Hand-over after the visit to the boatbuilder, subject: fuel selector valve

They fit two fuel tanks to small motor boats and need a hand-worked three-way valve that feeds the engine from either tank or shuts the fuel off. They will take 20,000 a year.

**Pipes.** Three female 1/4-18 NPT ports (ASME B1.20.1) in one plane parallel to the panel. The tank lines arrive from opposite sides and the engine line leaves at right angles. At most 65 mm across the tank ports, with a clear bore of at least 5 mm.

**Function.** The tanks must never be joined, not even in passing. The skipper must feel each position without looking. Leaving one should take 0.4 to 1.5 N·m, also in an old, neglected valve. They print their own position plate, so the marks go where we say.

**Mounting.** The valve sits behind the panel on two spacers, 12 mm across and 24 mm apart, with M6 screws. The panel has a 12 mm hole, centred 19 mm from the line through the screws, on the side where the engine line leaves. The panel's front is 25 to 35 mm from the spacers' seat, and the panel is up to 6 mm thick. The handle is fitted from the front, and owners must not be able to refit it wrongly. It may sweep a 55 mm radius. Overall depth, handle included, is 85 mm at most. They want no more than 213 g hanging on the panel.

**Duty.** Petrol and diesel, -20 to 80 °C, salt spray and bilge air. It is tested at 3.4 bar (50 psi). People lean on the handle: allow 100 N near its outer end, towards the panel.

**Maker.** A medium-sized valve and fittings firm with casting, forging, machining, grinding, presswork, moulding, brazing and finishing in house or nearby, and the usual trade suppliers of springs, seals and fasteners.

The designer's answer:

Heights are measured from the plane of the ports towards the handle.

**1. Loads to carry**

- Pressure is 3.4 bar, or 0.34 N/mm².
- The hand turns with 1.5 N·m.
- The 100 N push lands about 44 mm from the shaft. It bends the shaft with 100 × 44 = 4.4 N·m. With the handle pointing away from the mounting screws, it loads the mounting with 100 × (44 + 19) = 6.3 N·m.

**2. A taper plug instead of a ball**

A ball with 6 mm holes would fit within 65 mm. It usually needs a soft seat at each port, loaded by a screwed insert, which adds up to three outside joints. A taper plug seals all three ports on one metal cone and takes up its own wear. It costs more drag and needs grease.

A plug pulled down by a nut underneath would open the body at both ends. I load it from above and close the body below, leaving one cap joint and one shaft seal.

**3. Two holes, and a plug just large enough**

A plug with three holes would join both tanks to the engine in one position. Two holes at right angles join only neighbouring ports.

To shut one tank before the other opens, a port and a plug hole must together span less than 90° of the cone. At 6 mm each, they need a diameter of at least 6 / sin 22.5° = 15.7 mm. The plug has 15.8 mm at port level, where a 6 mm hole spans 44.7°. That would shut both tanks for only about 0.5° between the feeds, or 0.07 mm at the cone, which eased hole edges can use up. The plug's holes are therefore 5.5 mm and span 40.8°: 90 − 44.7 − 40.8 = 4.5° shut, or 0.6 mm.

The four positions are right tank, left tank and two offs. The feeds are a quarter turn apart, so with the pointer over the left port the fuel is off. The position plate must show this: right tank over the right port, left tank over the engine port, off at the other two marks. There are no end stops.

**4. One spring for seat, click and seal**

A side ball detent would need its own spring and pocket. Here one coil presses a notched washer onto a 2 mm cross pin, and the pin presses the plug into its seat. The spring's other end holds the washer that closes the shaft seal's pocket.

- The spring has 1.4 mm wire, two active coils and a 12.8 mm mean diameter, giving 8 N/mm. Compressed from 12.6 to 7.7 mm it gives 39 N.
- The notches are 1.2 mm wide, narrower than the pin, so the washer always rests on the pin and the plug stays loaded. The edges meet the pin at asin(1.2/2) = 37° and lift the washer 0.2 mm.
- With greased friction of 0.1, the cone takes 0.1 × 39 × 7.9 / sin 7.5° = 0.24 N·m. The click takes 39 × tan(37° + 6°) × 5.8 mm = 0.21 N·m. Friction at the washer's tabs adds to this.

**5. Pressure must not lift the plug**

Fuel seeping under the 13.9 mm end of the plug at 3.4 bar would push up with 52 N, more than the spring. A 1.5 mm vent from end to end evens the pressure. What remains acts on the 7.92 mm stem: 49 mm² × 0.34 = 17 N, which leaves 22 N on the seat.

**6. A separate stem and a wedged lever**

If stem and plug were one piece, any error between guide and cone would hold the plug off its seat. The stem is therefore separate and drives the plug through the pin. The plug's pin hole is an upright slot, with 0.2 mm of play sideways and 0.9 mm in height. An off-centre half peg, 1.7 mm long, prevents pinning the stem the wrong way round: it then stands 1.7 − 0.2 = 1.5 mm high, out of the slot's reach. A 1.2 mm peg would leave only 0.1 mm to spare.

- At 1.5 N·m the pin sees 1,500 / 6 / 3.14 = 80 MPa of shear. The stem's drilled 6 mm foot sees about 50 MPa.
- Two flats with 4° of taper carry the lever. They lie 2.8 and 3.2 mm from the axis at the tip, so the lever seats fully one way only. An M4 screw wedges it on without play. On the flats alone, a lever turned round would still wedge on about 1 mm high, and the screw would reach its thread. A rib in the socket therefore runs in a groove in one round side of the stem, and stops a turned lever at the stem's tip, nearly 5 mm high. The M4 × 8 screw then ends about 0.6 mm inside the stem, where the thread starts 1 mm down. The groove lies to the side of the blade, where a push on the handle hardly stresses the stem.
- The lever reaches 50 mm, so 1.5 N·m takes 34 N of hand force at 44 mm.

**7. The body between spacers and panel**

A tab behind the barrel takes the two M6 screws in 7.1 mm holes. The cap ends 16 mm above the tab's face, behind the nearest panel. The lever starts 37 mm above it, in front of the farthest.

Milled from a solid block of 55 × 55 × 37 mm, the body would start at about 0.95 kg of brass, so it is forged.

**Making, at 20,000 a year**

- **Body:** hot-forged CW617N brass. The dies part through the barrel and both tank arms, so the engine arm carries 3° of draft and the tab 1.2°. Ports and barrel are turned, recesses and tab holes milled, and the seat ground.
- **Plug, stem, bonnet, spring seat:** turned from C360 brass. The plug's cone is ground, lapped into its own body, then given a bonded PTFE film. Its pin slot and the stem's flats and groove are milled, with their edges broken so that the O-ring slides over the stem unhurt. The bonnet's guide and seal pocket are cut in one chucking.
- **Detent washer:** stamped from 0.8 mm 301 spring steel.
- **Backing washer:** stamped from 0.8 mm C260 brass.
- **Lever:** hot-chamber zinc die casting, cored from below and plated.
- **Spring:** coiled from hard-drawn 304 stainless wire with closed ends.
- **Bought:** hardened 420 grooved pin 2 × 14; fluorocarbon O-rings 7.65 × 1.78 and 18 × 1.5; ISO 7045 M4 × 8 screw in A4 stainless with a locking patch.

**Assembly**

1. Lap plug and body as a pair and wash them. Put the PTFE film on the plug's cone and keep the pair together.
2. Put the stem in the plug and press the pin through, ends even.
3. Grease cone, pin and seals with fuel-proof grease, then lower the plug in.
4. Add detent washer, spring seat, spring and backing washer.
5. Fit both O-rings to the bonnet and screw it down onto its rim.
6. Fit lever and screw. The boatbuilder takes them off to mount the valve and refits them from the front of the panel.
7. Test the click, the flow in each position, and tightness with air under water.

**Check against the brief**

- **Ports:** met; full thread to 11.3 mm deep, where ASME B1.20.1 needs 10.0 mm.
- **Size:** met; 55 mm across the tank ports (at most 65), 75.5 mm deep (at most 85), 50 mm sweep (at most 55).
- **Bore:** met; 5.5 mm in line, and about 5.4 mm with the plug at the end of its play, against 5 mm.
- **Tanks never joined:** to be tested, both turned and with the handle pulled. On nominal sizes both tanks are shut for 4.5° between the feeds. A pull raises the pin by at most 0.6 mm in a slot with 0.9 mm of play, so the pin does not lift the plug.
- **Torque:** estimated at 0.55 N·m greased and 1.0 N·m wet with fuel, to be tested. Once the grease is wholly washed out, a bare cone would bring it to about 2.2 N·m. At a dry friction of about 0.45, the cone's share of that is 0.45 × 39 × 7.9 / sin 7.5° = 1.06 N·m. The plug's bonded PTFE film, at about 0.1, needs 0.24 N·m there, which leaves 2.2 − 1.06 + 0.24 = 1.4 N·m. That is only 0.1 N·m under the limit, on guessed friction, so the limit isn't shown to hold in a neglected valve. The valve still needs regreasing, which a neglected one won't get: a lighter spring or a blunter cone must be worked out before release. The film's wear and tightness, and the torque both dry and greased, are to be tested.
- **Felt positions:** to be tested. The click marks a position but does not pull the plug into it, because cone friction is stronger.
- **3.4 bar:** to be tested; tightness rests on the lapping and on the PTFE film.
- **100 N on the lever:** to be tested. The blade sees about 93 MPa and the stem about 110 MPa, which both can carry, with yield at about 210 MPa for the zinc and 170 MPa for the brass rod. The tab is 4.14 mm thick at its holes and sees 6,300 / (26.6 × 4.14² / 6) = 83 MPa there. With 1 mm less it would save about 5 g but see about 145 MPa, close to yield for forged brass.
- **Mounting:** met. The tab's face keeps its draft, so the stem leans 1.2°, or 0.7 mm at the panel. The 12 mm hole has 2 mm all round to take that up. At the farthest panel the blade's tip clears by about 1 mm with no hand on it; a 100 N push can make it touch.
- **Lever fitted from the front:** met; the 7.92 mm stem passes the 12 mm hole and stands 42 − 35 = 7 mm out of the farthest panel.
- **Lever cannot be refitted wrongly:** met on nominal sizes. Turned round, it stops at the stem's tip, and its screw ends 1 − 0.6 = 0.4 mm short of the thread. The screw may be 0.29 mm longer, so the tolerances of lever and stem must be set to fit the last 0.1 mm, or the thread started deeper.
- **Mass: missed**, at an estimated 238 g against 213 g. The solid plug and forged body account for most of it, and 25 g must go. Taking 1 mm off the wall of the 24 mm long barrel saves at most π × 24.8 × 24 × 0.0084 = 16 g, and the arms are already thin around their threads, so plug, bonnet and lever must be lightened too; what they can spare has to be worked out. The model below has none of this lightening, which holds up its release.
- **Fuel, salt and temperature:** brass, stainless and fluorocarbon suit them; the zinc lever's plating is to be tested in salt spray, and the seals at -20 °C.

Two weak spots remain. Leaning on the lever while turning adds drag at the cone: 100 N adds 0.1 × 100 × 7.9 / sin 7.5° = 0.6 N·m, which takes the ungreased valve's 1.4 N·m over the limit. This stays open: the boatbuilder must be asked whether the limit also holds while leaning, and if so a stop on the stem must keep the push off the cone. Also, a pull of more than about 39 N (22 N at 3.4 bar) can lift the stem and its pin by 0.6 mm. In a round pin hole with 0.2 mm of play, the pin would take the plug up by 0.4 mm and open a gap of about 0.05 mm at the seat, which joins the tanks until the hand lets go. The slot's 0.9 mm of play prevents that. Such a pull still takes the spring's load off the plug, so tightness between the tanks is to be tested with the handle pulled.

design.py (build123d, millimetres) builds the pieces and their assembly, and ends with product, the parts list, where each made piece names the folder of its shop programs. Its other words: bodies: what moves as one, the first standing still; joins: how the copies of a body hold; joints: a tree, each at 0 in the pose drawn; holds_by: the pair that keeps a setting, or hand, or load; stops: copies that meet at the end of a range; followers: pushed along until they touch; springs: their two ends; order: each copy with the way it comes from, and how far; show: about six seconds of the product at work; stands: false if it is held, hung or bolted down; mounted: what a wall, door or bench holds; yearly: how many are made in a year; spec: the ratings, loads, sizes and flows of such a product.

FILE: design.py
"""Three-way fuel selector: a spring-loaded taper plug in a forged brass body, with a click every quarter turn."""
from math import atan, degrees, radians, sqrt, tan

from build123d import *


# Body; its origin is where the axes of the ports meet
BARREL_D, BARREL_TOP, BARREL_CHAMFER = 25.8, 22.3, 0.8
BELLY_TOP, BELLY_END, BOSS_D, BOSS_R = -2, -7, 19.4, 1.5
BOSS_END = -15  # the boss is closed below
PORT_FACE, PORT_ANGLES = 27.5, (0, -90, 180)  # right tank, engine, left tank
NECK_D, COLLAR_X, COLLAR_SLOPE, COLLAR_R = 16.4, 20.3, 25, 0.5
HEX_AF, NOSE_AF, HEX_R = 17.4, 17.1, 1.4  # the collars take an 11/16 inch spanner, the drafted nose an 18 mm one
FACE_D, FACE_SLOPE = 16.8, 25
TAB_TOP, TAB_T, TAB_FRONT, TAB_R = 11.2, 5, -1.6, 1
LOBE_R, WAIST_R, WAIST_ANGLE = 8.4, 12, 35
MOUNT_X, MOUNT_Y, MOUNT_D = 12, 19, 7.1  # the left lobe and hole mirror the right ones
DRAFT, TAB_DRAFT, STOCK = 3, 1.2, 1.4
TAB_BLEND, BARREL_BLEND, ARM_BLEND, COLLAR_BLEND = 1.6, 1.5, 1.3, 1.5
SEAM_W, SEAM_H = 0.8, 0.15  # trim line of the forging
NPT_D, NPT_CORE, NPT_MOUTH = 13.6, 11.4, 14.4  # 1/4-18 NPT female, ASME B1.20.1: major, minor and countersink at the face
NPT_PITCH, NPT_TAPER, NPT_ANGLE, NPT_ROOT = 1.411, 1 / 16, 60, 0.06
NPT_TURNS, NPT_DRILL, NPT_DRILLED = 9, 10.5, 17.5
PASSAGE_D, DRILL_POINT = 6, 140
SEAT_TOP, SEAT_END, SUMP_D, SUMP_FLOOR = 6, -6.5, 16, -13  # the plug's seat and the relief under it
CHAMBER_D, CHAMBER_TOP = 17.6, 12
RECESS_W, RECESS_SPAN, RECESS_R, RECESS_FLOOR = 5, 19.2, 1.3, 9.3  # for the detent washer's two tabs
THREAD_D, THREAD_PITCH, THREAD_CORE = 20.64, 1.27, 19.5  # bonnet thread 13/16-20 UNEF
RELIEF_D, RELIEF_W = 20.8, 2.15  # behind the bonnet thread
GLAND_D, GLAND_MOUTH, GLAND_DEPTH = 20.8, 21.6, 2.3  # its mouth is wider than the fitted bonnet O-ring
LEAD_IN = 0.7  # of the chamfers that an O-ring passes
BREAK, CHAMFER = 0.2, 0.5

# Plug; its origin is where its passages meet
# Its holes are smaller than the body's passages, so one tank is shut 4.5 degrees before the other opens
PLUG_D, PLUG_TOP, PLUG_END, TAPER = 17.5, 6.5, -7, 7.5  # lapped into its seat and greased
HOLE_D, ELBOW, ELBOW_POINT = 5.5, 2, 118  # both holes are drilled so far past the axis
VENT_D, VENT_RADIUS, VENT_ANGLE = 1.5, 5.3, 135  # clear of the passage; evens the pressure on both ends
HEAD_D, HEAD_TOP, SOCKET_D, SOCKET_FLOOR = 9, 12.2, 6.2, 5.6  # the socket is blind: the cone shuts off the bonnet
PEG_HOLE, PEG_OFFSET, PEG_FLOOR = 4, 1, 3.7  # off centre, so the stem can be pinned one way round only
PIN_D, PIN_LENGTH, PIN_Z = 2, 14, 9.4  # centre-grooved pin with the sizes of ISO 8742, a third of the stem's foot
PIN_RIDGES, RIDGE_R, GROOVE_W = 2.1, 0.7, 0.2  # as sold; the ridges bite into the stem's drilled hole
PIN_PLAY, PIN_LIFT = 0.2, 0.9  # sideways, to let the plug find its seat; upright, so that a pulled stem leaves it there

# Bonnet; its origin is on the face that seats on the barrel
CAP_D, CAP_H, CAP_R, CAP_TURN = 22.4, 5.1, 0.6, -16
CAP_AF = 19  # for a 19 mm or 3/4 inch spanner
RIM_D, RIM_H, GUIDE_D = 22.8, 1.5, 8
UNDERCUT_D, SPIGOT_LENGTH = 18.4, 8
HOLLOW_D, HOLLOW_TOP, POCKET_D, POCKET_TOP = 16, -2, 10.8, 0.2  # for spring and stem O-ring

# Stem; its origin is on the axis of the cross pin
STEM_D, STEM_TOP = GUIDE_D - 0.08, 44
FOOT_D, FOOT_END, FOOT_TOP = 6, -3.6, 3.1
PEG_D, PEG_END, PEG_FLAT = 3.6, -5.3, -0.6  # half a peg under the foot, for the plug's off-centre hole
FLATS = (2.8, -3.2)
FLAT_LENGTH, FLAT_TAPER, RUN_OUT_R = 5.6, 4, 4  # the screw wedges the lever on them without play
KEYWAY_W, KEYWAY_FLOOR = 2.2, 2.7  # groove for the lever's rib, in one round side
TAP_DRILL, TAP_START, TAP_LENGTH, TAP_DRILLED = 3.3, 1, 9.5, 12  # starts out of reach if the lever is turned round

# Detent, spring and seals
DETENT_D, DETENT_BORE, DETENT_T, DETENT_PLAY, DETENT_R = 17.1, 9.3, 0.8, 0.1, 0.4  # the tabs' roots clear the body
NOTCH_W, NOTCH_REACH = 1.2, 7.5  # the pin bears on their edges at 37 degrees, so the spring always loads the plug
WASHER_D, WASHER_BORE, WASHER_T = 15.2, 8.2, 0.8  # backing washer, and flange of the spring seat
SLEEVE_D, SEAT_CUP_D, SEAT_CUP = 11, 9.3, 1.8  # the seat's sleeve guides the spring
MOST_LIFT = 0.6  # then the sleeve meets the backing washer, with the tabs still in their recesses
SPRING_D, SPRING_WIRE, SPRING_COILS, SPRING_FREE = 14.2, 1.4, 2, 12.6  # 39 N as fitted
STEM_RING, BONNET_RING = (7.65, 1.78), (18, 1.5)  # bore and cord; squeezed 19% and 20%

# Lever; its origin is in the middle of its underside
HUB_D, HUB_TOP_D, HUB_H, BELL_R, SKIRT_H, SKIRT_R = 22.5, 11.6, 9.3, 11, 2.4, 1
BLADE_REACH, BLADE_T, BLADE_BLEND = 49.8, 3.8, 6
BLADE_DIP, DIP_R, BLADE_CREST, CREST_R = (-15, 6.7), 14, (-47.8, 14.6), 11.5
POINTER_RIDGE = [(14.7, 0), (14.5, SKIRT_H), (9.4, 5.5), (5.5, 9.2)]  # reach and height
POINTER_ANGLE, POINTER_LENGTH, POINTER_R = 38, 6, 0.5
LEVER_DRAFT, LEVER_R, BEVEL, SINK_D, SINK_DEPTH = 1.5, 0.6, 0.4, 8.6, 1.6
SCREW_HOLE, KEY_DEPTH, KEY_PLAY = 4.5, 5.5, 0.07  # socket for the stem, with play at its round sides only
KEY_DRAW = 0.5  # room over the stem's end, so that the tapered flats seat first
RIB_W, RIB_IN, RIB_OUT = 1.9, 2.85, 5.2  # stops a lever that is turned round at the stem's tip
CORE_IN, CORE_OUT, CORE_HIGH, CORE_LOW = 6.5, 9.6, 4.2, 1.2  # ring cored from below

# Lever screw, ISO 7045 M4 x 8, of A4 stainless against spray and bilge air
SCREW_D, SCREW_PITCH, SCREW_LENGTH, SCREW_TURN = 4, 0.7, 8, 20
SCREW_HEAD_D, SCREW_HEAD_H, SCREW_RIM_H = 8, 3.1, 1.6
CROSS_D, CROSS_W, CROSS_DEPTH, CROSS_ANGLE = 5, 1, 2.4, 55

# The stack, in heights above the ports
CLICK_LIFT = (PIN_D - sqrt(PIN_D**2 - NOTCH_W**2)) / 2
DETENT_Z = PIN_Z + PIN_D / 2 - CLICK_LIFT
SEAT_Z = DETENT_Z + DETENT_T
SPRING_Z = SEAT_Z + WASHER_T
BACKING_Z = BARREL_TOP + HOLLOW_TOP - WASHER_T
SEAT_H = round(BACKING_Z - MOST_LIFT - SEAT_Z, 1)
SPRING_FITTED = BACKING_Z - SPRING_Z
LEVER_Z = PIN_Z + STEM_TOP + KEY_DRAW - KEY_DEPTH
PORT_HEIGHT = SEAM_H - BOSS_END

UP = (Align.CENTER, Align.CENTER, Align.MIN)
ACROSS_X = Plane((0, 0, 0), x_dir=(0, 0, 1), z_dir=(0, 1, 0))  # for half sections that revolve about X


def slope(angle):
    return tan(radians(angle))


def cone_d(z):
    """Diameter of the plug and of its seat at height z."""
    return PLUG_D - 2 * (PLUG_TOP - z) * slope(TAPER)


def point(d, angle=DRILL_POINT):
    """Length of a drill's point."""
    return d / 2 / slope(angle / 2)


def half_section(*corners):
    """One side of a round shape, from its corners as (diameter, place along the axis)."""
    return Polygon(*[(d / 2, z) for d, z in corners], align=None)


def hexagon(plane, across_flats):
    with BuildSketch(plane) as outline:
        RegularPolygon(across_flats / 2, 6, major_radius=False, rotation=30)
        fillet(outline.vertices(), HEX_R)
    return outline.sketch


def make_tab():
    with BuildPart() as tab:
        with BuildSketch() as plan:
            with BuildLine():
                lobe = CenterArc((MOUNT_X, MOUNT_Y), LOBE_R, DRAFT, 90 + WAIST_ANGLE - DRAFT)
                side, back = lobe @ 0, lobe @ 1
                Polyline(side, (side.X + (side.Y - TAB_FRONT) * slope(DRAFT), TAB_FRONT), (0, TAB_FRONT))
                Line(back, (0, back.Y - back.X * slope(WAIST_ANGLE)))
                mirror(about=Plane.YZ)
            make_face()
            fillet(plan.vertices().sort_by_distance((0, MOUNT_Y))[0], WAIST_R)
        extrude(amount=BARREL_TOP)
        with BuildSketch(Plane.YZ), Locations((TAB_FRONT, TAB_TOP - TAB_T / 2)):
            Trapezoid(TAB_T, 2 * MOUNT_Y, 90 - TAB_DRAFT, rotation=-90, align=(Align.CENTER, Align.MIN))
        extrude(amount=PORT_FACE, both=True, mode=Mode.INTERSECT)
        under, *_, top = tab.faces().sort_by(Axis.Z)
        corners = tab.edges().filter_by(Axis.Z).group_by(Axis.Y)[0]
        fillet(top.edges() + under.edges().sort_by(Axis.Y)[1:] + corners, TAB_R)
    return tab.part


def make_barrel():
    top = BARREL_TOP + 2 * STOCK
    with BuildPart() as barrel:
        with BuildSketch(Plane.YZ) as half:
            with BuildLine():
                belly = TangentArc((BARREL_D / 2, BELLY_TOP), (BOSS_D / 2, BELLY_END), tangent=(0, -1))
                Polyline(belly @ 0, (BARREL_D / 2, top), (0, top), (0, BOSS_END),
                         (BOSS_D / 2, BOSS_END + BOSS_D / 2 * slope(DRAFT)), belly @ 1)
            make_face()
            fillet(half.vertices().group_by(Axis.X)[1], BOSS_R)
        revolve(axis=Axis.Z)
    return barrel.part


def make_collar():
    outline, end, rise = hexagon(Plane.YZ, HEX_AF), PORT_FACE + 2 * STOCK, NECK_D / 4 * slope(COLLAR_SLOPE)
    root, start = NECK_D - 0.1, COLLAR_X - 2 * COLLAR_BLEND  # the blend starts just inside the neck
    with BuildPart() as collar:
        extrude(outline, amount=end)
        with BuildSketch(ACROSS_X) as half:
            half_section((0, start), (root, start), (root, COLLAR_X), (1.5 * NECK_D, COLLAR_X + rise), (1.5 * NECK_D, end), (0, end))
            fillet(half.vertices().sort_by_distance((root / 2, COLLAR_X))[0], COLLAR_BLEND)
        revolve(axis=Axis.X, mode=Mode.INTERSECT)
        fillet(collar.edges(Select.NEW), COLLAR_R)
    return collar.part


def trim_line(tab_end, ridge):
    """The outline along which the flash is sheared off: barrel, tab, ridges of the hexagons, necks and boss."""
    barrel, neck, boss = BARREL_D / 2, NECK_D / 2, BOSS_D / 2
    blends = {(barrel, TAB_TOP): BARREL_BLEND, (tab_end, TAB_TOP): TAB_R,
              (boss, -neck): BARREL_BLEND, (boss, BOSS_END + boss * slope(DRAFT)): BOSS_R}
    tab_root, tab_tip, boss_root, boss_tip = blends
    with BuildSketch(Plane.XZ.offset(-SEAM_W / 2)) as outline:
        Polygon((0, BOSS_END), boss_tip, boss_root, (COLLAR_X, -neck), (COLLAR_X + (ridge - neck) * slope(COLLAR_SLOPE), -ridge),
                (PORT_FACE, -ridge), (PORT_FACE, ridge), (tab_end, ridge), tab_tip, tab_root, (barrel, BARREL_TOP),
                (0, BARREL_TOP), align=None)
        for corner, radius in blends.items():
            fillet(outline.vertices().sort_by_distance(corner)[0], radius)
        mirror(about=Plane.YZ)
        offset(amount=SEAM_H, kind=Kind.INTERSECTION)
    return outline.sketch


def make_forging():
    """The body as forged and trimmed; the dies part in the plane of the barrel and the opposed arms."""
    tab, barrel, collar = make_tab(), make_barrel(), make_collar()
    nose = hexagon(Plane.XZ.offset(PORT_FACE + STOCK), NOSE_AF)
    seam = trim_line(tab.bounding_box().max.X, collar.bounding_box().max.Z)
    with BuildPart() as drafted:  # stock on the barrel and the opposed arms, drafted from the parting
        with BuildSketch(Plane.XZ), Locations((0, BARREL_TOP + STOCK)):
            Rectangle(2 * (PORT_FACE + STOCK), 2 * PORT_FACE, align=(Align.CENTER, Align.MAX))
        extrude(amount=2 * PORT_FACE, both=True, taper=DRAFT)
    with BuildPart() as forging:
        Cylinder(NECK_D / 2, 2 * PORT_FACE, rotation=(0, 90, 0))
        add(tab)
        fillet(forging.edges(Select.NEW), TAB_BLEND)
        add(barrel)
        fillet(forging.edges(Select.NEW), BARREL_BLEND)
        extrude(nose, amount=-PORT_FACE, taper=-DRAFT)
        fillet(forging.edges(Select.NEW), ARM_BLEND)
        with PolarLocations(0, 2):
            add(collar)
        add(drafted.part, mode=Mode.INTERSECT)
        extrude(seam, amount=SEAM_W)
    return forging.part


def make_port():
    """What is machined from an arm, with its face at z = 0: chamfers, taper thread and passage."""
    outside, sink = FACE_D + 4 * STOCK, (NPT_MOUTH - NPT_CORE) / (2 - NPT_TAPER)
    length, deep = NPT_TURNS * NPT_PITCH, 0.81 * NPT_PITCH
    root = (NPT_D - length * NPT_TAPER) / 2
    helix = Edge.make_helix(NPT_PITCH, length, root, (0, 0, -length), angle=degrees(atan(NPT_TAPER / 2)))
    with BuildPart() as port:
        with BuildSketch(Plane.XZ):
            half_section((0, -PORT_FACE), (PASSAGE_D, -PORT_FACE), (PASSAGE_D, -NPT_DRILLED - point(NPT_DRILL - PASSAGE_D)),
                         (NPT_DRILL, -NPT_DRILLED), (NPT_DRILL, (NPT_DRILL - NPT_CORE) / NPT_TAPER),
                         (NPT_MOUTH - 2 * sink, -sink), (NPT_MOUTH, 0), (FACE_D, 0), (outside, -2 * STOCK * slope(FACE_SLOPE)),
                         (outside, 2 * STOCK), (0, 2 * STOCK))
        revolve(axis=Axis.Z)
        with BuildSketch(Plane.XZ), Locations((root, -length)):  # the groove; its last turn runs out, drawn full
            Trapezoid(NPT_ROOT + 2 * deep * slope(NPT_ANGLE / 2), deep, 90 - NPT_ANGLE / 2, rotation=-90,
                      align=(Align.CENTER, Align.MAX))
        sweep(path=Wire([helix.trim(k / NPT_TURNS, (k + 1) / NPT_TURNS) for k in range(NPT_TURNS)]), is_frenet=True)
    return port.part


def make_body():
    forging, ports = make_forging(), [make_port() for _ in PORT_ANGLES]
    gland_floor, relief_top, clear = BARREL_TOP - GLAND_DEPTH, CHAMBER_TOP + RELIEF_W, BARREL_TOP + 2 * STOCK
    with BuildPart() as body:
        add(forging)
        with BuildSketch(Plane.XZ):  # seat, chamber, bonnet thread, O-ring gland and top face
            half_section((0, SUMP_FLOOR), (SUMP_D, SUMP_FLOOR), (SUMP_D, SEAT_END), (cone_d(SEAT_END), SEAT_END),
                         (cone_d(SEAT_TOP), SEAT_TOP), (CHAMBER_D, SEAT_TOP + BREAK), (CHAMBER_D, CHAMBER_TOP),
                         (RELIEF_D, CHAMBER_TOP), (RELIEF_D, relief_top), (THREAD_D, relief_top),
                         (THREAD_D, gland_floor - (GLAND_D - THREAD_D) / 2), (GLAND_D, gland_floor),
                         (GLAND_D, BARREL_TOP - LEAD_IN), (GLAND_MOUTH, BARREL_TOP), (BARREL_D - 2 * BARREL_CHAMFER, BARREL_TOP),
                         (BARREL_D + 2 * STOCK, BARREL_TOP - BARREL_CHAMFER - STOCK), (BARREL_D + 2 * STOCK, clear),
                         (0, clear))
        revolve(axis=Axis.Z, mode=Mode.SUBTRACT)
        for port, angle in zip(ports, PORT_ANGLES):
            with Locations(Rotation(0, 0, angle) * Location((PORT_FACE, 0, 0), (0, 90, 0))):
                add(port, mode=Mode.SUBTRACT)
        with BuildSketch(Plane.XY.offset(RECESS_FLOOR)):
            RectangleRounded(RECESS_W, RECESS_SPAN, RECESS_R)
        extrude(amount=CHAMBER_TOP - RECESS_FLOOR, mode=Mode.SUBTRACT)
        with Locations((MOUNT_X, MOUNT_Y, TAB_TOP), (-MOUNT_X, MOUNT_Y, TAB_TOP)):
            Hole(MOUNT_D / 2, TAB_T)
    return body.part


def make_plug():
    with BuildPart() as plug:
        with BuildSketch(Plane.XZ) as half:
            half_section((0, PLUG_END), (cone_d(PLUG_END), PLUG_END), (PLUG_D, PLUG_TOP), (HEAD_D, PLUG_TOP),
                         (HEAD_D, HEAD_TOP), (SOCKET_D, HEAD_TOP), (SOCKET_D, SOCKET_FLOOR), (0, SOCKET_FLOOR))
            chamfer(half.vertices().group_by(Axis.Y)[-1] + half.vertices().sort_by(Axis.X)[-1:], BREAK)
        revolve(axis=Axis.Z)
        for angle in PORT_ANGLES[:2]:  # the right-angle passage
            way = ACROSS_X.rotated((0, 0, angle))
            with BuildSketch(way):
                half_section((0, -ELBOW - point(HOLE_D, ELBOW_POINT)), (HOLE_D, -ELBOW), (HOLE_D, PLUG_D), (0, PLUG_D))
            revolve(axis=Axis(way.origin, way.y_dir), mode=Mode.SUBTRACT)
        with Locations((0, 0, PLUG_TOP)), PolarLocations(VENT_RADIUS, 1, VENT_ANGLE):
            Hole(VENT_D / 2)
        with Locations((0, -PEG_OFFSET, SOCKET_FLOOR)):
            Hole(PEG_HOLE / 2, SOCKET_FLOOR - PEG_FLOOR)
        with BuildSketch(Plane.XZ), Locations((0, PIN_Z + PIN_LIFT / 2)):  # the pin lies on the floor of this slot
            SlotOverall(PIN_D + PIN_LIFT, PIN_D + PIN_PLAY, 90)
        extrude(amount=PLUG_D / 2, both=True, mode=Mode.SUBTRACT)
    return plug.part


def make_stem():
    thread_end, floor = STEM_TOP - TAP_LENGTH, STEM_TOP - TAP_DRILLED
    with BuildPart() as stem:
        with BuildSketch(Plane.XZ):
            half_section((0, PEG_END), (PEG_D, PEG_END), (PEG_D, FOOT_END), (FOOT_D - 2 * BREAK, FOOT_END),
                         (FOOT_D, FOOT_END + BREAK), (FOOT_D, FOOT_TOP), (STEM_D - 2 * BREAK, FOOT_TOP),
                         (STEM_D, FOOT_TOP + BREAK), (STEM_D, STEM_TOP - LEAD_IN), (STEM_D - 4 * BREAK, STEM_TOP),
                         (SCREW_D + BREAK, STEM_TOP), (SCREW_D + BREAK, STEM_TOP - TAP_START + BREAK),
                         (SCREW_D, STEM_TOP - TAP_START), (SCREW_D, thread_end),
                         (TAP_DRILL, thread_end), (TAP_DRILL, floor), (0, floor - point(TAP_DRILL)))
        revolve(axis=Axis.Z)
        with BuildSketch(Plane.XZ):  # drive flats; the O-ring slides up their run-outs
            for flat, angle in zip(FLATS, (FLAT_TAPER, 180 - FLAT_TAPER)):
                with Locations((flat, STEM_TOP)):
                    RectangleRounded(3 * RUN_OUT_R, 2 * (FLAT_LENGTH + RUN_OUT_R), RUN_OUT_R, angle, (Align.MIN, Align.CENTER))
        extrude(amount=STEM_D, both=True, mode=Mode.SUBTRACT)
        with BuildSketch(Plane.YZ), Locations((KEYWAY_FLOOR, STEM_TOP)):  # groove for the lever's rib, with the same run-out
            RectangleRounded(3 * RUN_OUT_R, 2 * (FLAT_LENGTH + RUN_OUT_R), RUN_OUT_R, align=(Align.MIN, Align.CENTER))
        extrude(amount=KEYWAY_W / 2, both=True, mode=Mode.SUBTRACT)
        with Locations((0, PEG_FLAT, FOOT_END)):
            Box(FOOT_D, FOOT_D, FOOT_D, align=(Align.CENTER, Align.MIN, Align.MAX), mode=Mode.SUBTRACT)
        Cylinder(PIN_D / 2, STEM_D, rotation=(90, 0, 0), mode=Mode.SUBTRACT)
    return stem.part

def make_bonnet():
    with BuildPart() as bonnet:
        with BuildSketch(Plane.XZ) as half:
            half_section((HOLLOW_D + 2 * BREAK, -SPIGOT_LENGTH), (THREAD_D - 4 * CHAMFER, -SPIGOT_LENGTH),
                         (THREAD_D, 2 * CHAMFER - SPIGOT_LENGTH), (THREAD_D, -GLAND_DEPTH), (UNDERCUT_D, -GLAND_DEPTH),
                         (UNDERCUT_D, 0), (RIM_D, 0), (RIM_D, RIM_H), (CAP_D, RIM_H),
                         (CAP_D, CAP_H), (GUIDE_D + 2 * BREAK, CAP_H), (GUIDE_D, CAP_H - BREAK), (GUIDE_D, POCKET_TOP),
                         (POCKET_D, POCKET_TOP), (POCKET_D, HOLLOW_TOP + LEAD_IN), (POCKET_D + 2 * BREAK, HOLLOW_TOP),
                         (HOLLOW_D, HOLLOW_TOP), (HOLLOW_D, BREAK - SPIGOT_LENGTH))
            fillet(half.vertices().sort_by_distance((CAP_D / 2, CAP_H))[0], CAP_R)
        revolve(axis=Axis.Z)
        with BuildSketch(Plane.XY.offset(RIM_H)), PolarLocations(CAP_AF / 2, 2):
            Rectangle(RIM_D, RIM_D, align=(Align.MIN, Align.CENTER))
        extrude(amount=CAP_H, mode=Mode.SUBTRACT)
    return bonnet.part


def make_detent_washer():
    with BuildPart() as washer:
        with BuildSketch() as blank:
            Circle(DETENT_D / 2)
            with GridLocations(0, RECESS_SPAN - 2 * RECESS_R, 1, 2):  # tabs
                SlotOverall(RECESS_W - 2 * DETENT_PLAY, 2 * (RECESS_R - DETENT_PLAY))
            roots = blank.vertices().filter_by(lambda corner: abs(corner.Y) > RECESS_W / 2).sort_by_distance((0, 0))[:4]
            fillet(roots, DETENT_R)
            Circle(DETENT_BORE / 2, mode=Mode.SUBTRACT)
            for angle in (0, 90):
                RectangleRounded(2 * NOTCH_REACH, NOTCH_W, DETENT_R, angle, mode=Mode.SUBTRACT)
        extrude(amount=DETENT_T)
    return washer.part


def make_spring_seat():
    with BuildPart() as seat:
        Cylinder(WASHER_D / 2, WASHER_T, align=UP)
        Cylinder(SLEEVE_D / 2, SEAT_H, align=UP)
        with Locations(Plane.YX):
            CounterBoreHole(WASHER_BORE / 2, SEAT_CUP_D / 2, SEAT_CUP)
    return seat.part


def make_ring(outer, bore, height):
    with BuildPart() as ring:
        Cylinder(outer / 2, height, align=UP)
        Hole(bore / 2)
    return ring.part


def make_backing_washer():
    return make_ring(WASHER_D, WASHER_BORE, WASHER_T)


def make_spring():
    """The coil is drawn as a tube of its fitted length"""
    return make_ring(SPRING_D, SPRING_D - 2 * SPRING_WIRE, SPRING_FITTED)

def make_pointer():
    sections = []
    for reach, height in POINTER_RIDGE:
        with BuildSketch(Plane.XY.offset(height)) as vee:
            root, half = reach - POINTER_LENGTH, POINTER_LENGTH * slope(POINTER_ANGLE)
            Polygon((reach, 0), (root, half), (root, -half), align=None)
            fillet(vee.vertices().sort_by(Axis.X)[-1], LEVER_R)
        sections.append(vee.sketch)
    with BuildPart() as pointer:
        loft(sections[:2])
        loft(sections[1:])
        fillet(pointer.edges().filter_by_position(Axis.Z, SKIRT_H - 0.1, SKIRT_H + 0.1).sort_by(Axis.X)[1:], POINTER_R)
    return pointer.part


def make_lever():
    pointer = make_pointer()
    with BuildPart() as lever:
        with BuildSketch(Plane.YZ) as half:  # bell hub
            with BuildLine():
                bell = RadiusArc((HUB_D / 2 - SKIRT_H * slope(LEVER_DRAFT), SKIRT_H), (HUB_TOP_D / 2, HUB_H), BELL_R)
                neck = Line(bell @ 1, bell @ 1 + bell % 1 * 4)
                Polyline(bell @ 0, (HUB_D / 2, 0), (0, 0), (0, (neck @ 1).Y), neck @ 1)
            make_face()
            fillet(half.vertices().sort_by_distance(bell @ 0)[0], SKIRT_R)
        revolve(axis=Axis.Z)
        with BuildSketch(Plane.YZ):  # blade
            Trapezoid(BLADE_T, 2 * HUB_H, 90 - LEVER_DRAFT, align=(Align.CENTER, Align.MIN))
        extrude(amount=-BLADE_REACH - 1)
        fillet(lever.edges(Select.NEW).filter_by_position(Axis.Z, 0.1, HUB_H + 3), BLADE_BLEND)
        with BuildSketch(Plane.XZ) as side:  # outline of blade and hub from the side
            shoulder = (-HUB_TOP_D / 2 - 1, HUB_H)
            Polygon((-BLADE_REACH, 0), (HUB_D, 0), (HUB_D, HUB_H), shoulder, BLADE_DIP, BLADE_CREST, align=None)
            for corner, radius in ((BLADE_CREST, CREST_R), (BLADE_DIP, DIP_R), (shoulder, DIP_R)):
                fillet(side.vertices().sort_by_distance(corner)[0], radius)
        extrude(amount=HUB_D, both=True, mode=Mode.INTERSECT)
        fillet(lever.edges(Select.NEW).filter_by(lambda edge: edge.center().Z > 0.1), LEVER_R)
        add(pointer)
        fillet(lever.edges(Select.NEW).filter_by(lambda edge: edge.center().Z > 0.1), POINTER_R)
        chamfer(lever.faces().sort_by(Axis.Z)[0].edges(), BEVEL)
        with BuildSketch(Plane.YZ) as core:  # cored ring
            lean = slope(2 * LEVER_DRAFT)
            Polygon((CORE_IN, 0), (CORE_OUT, 0), (CORE_OUT - CORE_LOW * lean, CORE_LOW),
                    (CORE_IN + CORE_HIGH * lean, CORE_HIGH), align=None)
            fillet(core.vertices().sort_by(Axis.Y)[2:], LEVER_R)
        revolve(axis=Axis.Z, mode=Mode.SUBTRACT)
        with BuildSketch(Plane.XY.offset(KEY_DEPTH)):  # socket, tapered like the stem's flats
            Circle(STEM_D / 2 + KEY_PLAY)
            with Locations((sum(FLATS) / 2, 0)):
                Rectangle(FLATS[0] - FLATS[1] - 2 * KEY_DRAW * slope(FLAT_TAPER), HUB_D, mode=Mode.INTERSECT)
        extrude(amount=-KEY_DEPTH, taper=-FLAT_TAPER, mode=Mode.SUBTRACT)
        with BuildSketch(Plane.XY.offset(KEY_DEPTH + KEY_DRAW)), Locations((0, RIB_IN)):  # rib for the stem's groove
            Rectangle(RIB_W, RIB_OUT - RIB_IN, align=(Align.CENTER, Align.MIN))
        extrude(amount=-KEY_DEPTH - KEY_DRAW, taper=LEVER_DRAFT)
        with BuildSketch(Plane.YZ):  # screw hole and the sink for its head
            floor = HUB_H - SINK_DEPTH
            half_section((0, KEY_DEPTH), (SCREW_HOLE, KEY_DEPTH), (SCREW_HOLE + BREAK, floor), (SINK_D - BREAK, floor),
                         (SINK_D, HUB_H), (0, HUB_H))
        revolve(axis=Axis.Z, mode=Mode.SUBTRACT)
    return lever.part


def make_screw():
    with BuildPart() as cross:
        with BuildSketch(Plane.XZ), Locations((0, SCREW_HEAD_H)):
            Trapezoid(CROSS_D, CROSS_DEPTH, CROSS_ANGLE, rotation=180, align=(Align.CENTER, Align.MIN))
        extrude(amount=CROSS_W / 2, both=True)
        with Locations((0, 0, SCREW_HEAD_H - CROSS_DEPTH)):
            Cone(CROSS_W / 4, CROSS_D / 4, CROSS_DEPTH, align=UP)
    with BuildPart() as screw:
        with BuildSketch(Plane.XZ) as half:
            with BuildLine():
                dome = TangentArc((0, SCREW_HEAD_H), (SCREW_HEAD_D / 2, SCREW_RIM_H), tangent=(1, 0))
                Polyline(dome @ 1, (SCREW_HEAD_D / 2, 0), (SCREW_D / 2, 0), (SCREW_D / 2, -SCREW_LENGTH),
                         (0, -SCREW_LENGTH), dome @ 0)
            make_face()
            fillet(half.vertices().sort_by_distance(dome @ 1)[0], CHAMFER)
        revolve(axis=Axis.Z)
        for angle in (0, 90):
            add(cross.part, rotation=(0, 0, angle), mode=Mode.SUBTRACT)
    return screw.part


def make_pin():
    with BuildPart() as pin:
        Cylinder(PIN_D / 2, PIN_LENGTH, align=UP)
        chamfer(pin.edges().filter_by(GeomType.CIRCLE), PIN_D / 10)
        with Locations((0, 0, PIN_LENGTH / 2)):  # three ridges, each split by the groove that raised it
            with PolarLocations(PIN_RIDGES / 2 - RIDGE_R, 3):
                Cylinder(RIDGE_R, PIN_LENGTH / 3)
            with PolarLocations(PIN_RIDGES / 2, 3):
                Box(GROOVE_W, GROOVE_W, PIN_LENGTH / 3, rotation=(0, 0, 45), mode=Mode.SUBTRACT)
    return pin.part


def make_o_ring(bore, cord):
    with BuildPart() as ring:
        Torus((bore + cord) / 2, cord / 2)
    return ring.part


def at(z, x=0, y=0):
    """A place in the product, from its height above the ports."""
    return [x, y, PORT_HEIGHT + z]


if __name__ == "__main__":
    assembly = Compound(children=[
        Location(at(0)) * make_body(),  # Body-1
        Location(at(0)) * make_plug(),  # Plug-1
        Location(at(PIN_Z)) * make_stem(),  # Stem-1
        Location(at(PIN_Z, y=PIN_LENGTH / 2), (90, 0, 0)) * make_pin(),  # Cross pin-1
        Location(at(DETENT_Z)) * make_detent_washer(),  # Detent washer-1
        Location(at(SEAT_Z)) * make_spring_seat(),  # Spring seat-1
        Location(at(SPRING_Z)) * make_spring(),  # Spring-1
        Location(at(BACKING_Z)) * make_backing_washer(),  # Backing washer-1
        Location(at(BARREL_TOP + POCKET_TOP - STEM_RING[1] / 2)) * make_o_ring(*STEM_RING),  # Stem O-ring-1
        Location(at(BARREL_TOP - GLAND_DEPTH / 2)) * make_o_ring(*BONNET_RING),  # Bonnet O-ring-1
        Location(at(BARREL_TOP), (0, 0, CAP_TURN)) * make_bonnet(),  # Bonnet-1
        Location(at(LEVER_Z)) * make_lever(),  # Lever-1
        Location(at(LEVER_Z + HUB_H - SINK_DEPTH), (0, 0, SCREW_TURN)) * make_screw(),  # Lever screw-1
    ])

ABOVE = [0, 0, 1]
IN_PORT = PORT_FACE - 4 * NPT_PITCH
product = {
    "name": "Three-way fuel selector valve",
    "yearly": 20000,
    "pieces": {
        "Body": {"folder": "body", "material": "brass CW617N", "finish": "brass", "threads": [
            {"male": False, "d": THREAD_D, "pitch": THREAD_PITCH,
             "from": [0, 0, BARREL_TOP - GLAND_DEPTH], "to": [0, 0, CHAMBER_TOP + RELIEF_W]}]},
        "Bonnet": {"folder": "bonnet", "material": "brass C360", "finish": "brass", "threads": [
            {"male": True, "d": THREAD_D, "pitch": THREAD_PITCH, "from": [0, 0, -GLAND_DEPTH], "to": [0, 0, -SPIGOT_LENGTH]}]},
        "Plug": {"folder": "plug", "material": "brass C360", "finish": "brass"},
        "Stem": {"folder": "stem", "material": "brass C360", "finish": "brass"},
        "Detent washer": {"folder": "detent_washer", "material": "stainless spring steel 301", "finish": "stainless steel"},
        "Spring seat": {"folder": "spring_seat", "material": "brass C360", "finish": "brass"},
        "Spring": {"folder": "spring", "material": "stainless steel 304", "finish": "stainless steel"},
        "Backing washer": {"folder": "backing_washer", "material": "brass C260", "finish": "brass"},
        "Lever": {"folder": "lever", "material": "zinc", "finish": "#8f9298 chrome"},
        "Cross pin": {"bought": f"centre-grooved pin {PIN_D} x {PIN_LENGTH}, hardened", "material": "stainless steel 420",
                      "finish": "stainless steel"},
        "Stem O-ring": {"bought": "ORING {}x{}".format(*STEM_RING), "material": "rubber FKM"},
        "Bonnet O-ring": {"bought": "ORING {}x{}".format(*BONNET_RING), "material": "rubber FKM"},
        "Lever screw": {"bought": f"ISO7045 M{SCREW_D}x{SCREW_LENGTH} A4 with nylon locking patch",
                        "material": "stainless steel 316", "finish": "stainless steel"},
    },
    "bodies": {
        "housing": ["Body-1", "Bonnet-1", "Backing washer-1", "Stem O-ring-1", "Bonnet O-ring-1"],
        # The plug floats on the pin and follows it after 2 degrees of play
        "rotor": ["Plug-1", "Stem-1", "Cross pin-1", "Lever-1", "Lever screw-1"],
        "detent": ["Detent washer-1", "Spring seat-1"],
    },
    "joins": [["Cross pin-1", "Stem-1", "press"]],  # only the ridges grip, as a knurl does
    "joints": [
        # Full circle: 0 right tank, -90 left tank, 90 and 180 off. As on all two-hole selectors the feeds are a quarter
        # turn apart, so the pointer is read against the marks on the boat's panel, not against the ports.
        # The greased cone's friction holds the setting together with the detent
        {"name": "select", "type": "hinge", "on": "housing", "moves": "rotor", "at": at(0), "axis": ABOVE,
         "holds_by": ["Detent washer-1", "Cross pin-1"]},
        {"name": "click", "type": "slide", "on": "housing", "moves": "detent", "at": at(DETENT_Z), "axis": ABOVE,
         "range": [0, BACKING_Z - SEAT_Z - SEAT_H]},
    ],
    "stops": [{"joint": "click", "at": BACKING_Z - SEAT_Z - SEAT_H, "between": ["Spring seat-1", "Backing washer-1"]}],
    "followers": [{"joint": "click", "between": ["Detent washer-1", "Cross pin-1"], "toward": -1}],
    "springs": [{"copy": "Spring-1", "from": ["detent", at(SPRING_Z)], "to": ["housing", at(BACKING_Z)]}],
    "order": [
        {"put": ["Body-1"]},
        {"group": "spool", "steps": [
            {"put": ["Plug-1"]},
            {"put": ["Stem-1"], "from": ABOVE, "travel": 15},
            {"put": ["Cross pin-1"], "from": [0, 1, 0], "travel": 20}]},  # pressed to a depth stop, both ends even
        # The plug is lapped into this body's seat; the pair is washed and the cone gets its bonded PTFE film.
        # Cone, pin and seals get fuel-proof grease
        {"put": ["@spool"], "from": ABOVE, "travel": 40},
        *[{"put": [copy], "from": ABOVE, "travel": 50}
          for copy in ("Detent washer-1", "Spring seat-1", "Spring-1", "Backing washer-1")],
        {"group": "cap", "steps": [  # the bonnet O-ring is stretched over the thread
            {"put": ["Bonnet-1"]},
            {"put": ["Stem O-ring-1", "Bonnet O-ring-1"], "from": [0, 0, -1], "travel": 15}]},
        {"put": ["@cap"], "from": ABOVE, "travel": 45},  # screwed down against the spring, tight on its rim
        {"put": ["Lever-1"], "from": ABOVE, "travel": 15},
        {"put": ["Lever screw-1"], "from": ABOVE, "travel": 15},  # screwed in
    ],
    "show": [{"move": {"select": angle}, "seconds": 1.5} for angle in (-90, -180, -90, 0)],
    "stands": False,
    "mounted": ["Body-1"],  # by two M6 or 1/4 inch screws of the boat, through the tab
    "spec": {
        "size": [None, None, 75],
        "grams": 213,  # an upper limit
        "mates": [["Body-1", "NPT 1/4"]],
        "loads": [{"in": "Body-1", "bar": 3.4}, {"joint": "select", "newton_metres": 1.5},
                  {"on": "Lever-1", "newtons": 100, "way": [0, 0, -1], "at": at(LEVER_Z + HUB_H, x=CREST_R / 2 - BLADE_REACH)}],
        "flows": [
            {"of": "petrol", "bar": 3.4, "in": at(0, x=tank), "out": at(0, y=-IN_PORT),
             "open": {"select": feeds}, "shut": {"select": shut}, "bore": HOLE_D}
            for tank, feeds in ((IN_PORT, 0), (-IN_PORT, -90)) for shut in (0, 90, -180, -90) if shut != feeds],
    },
}
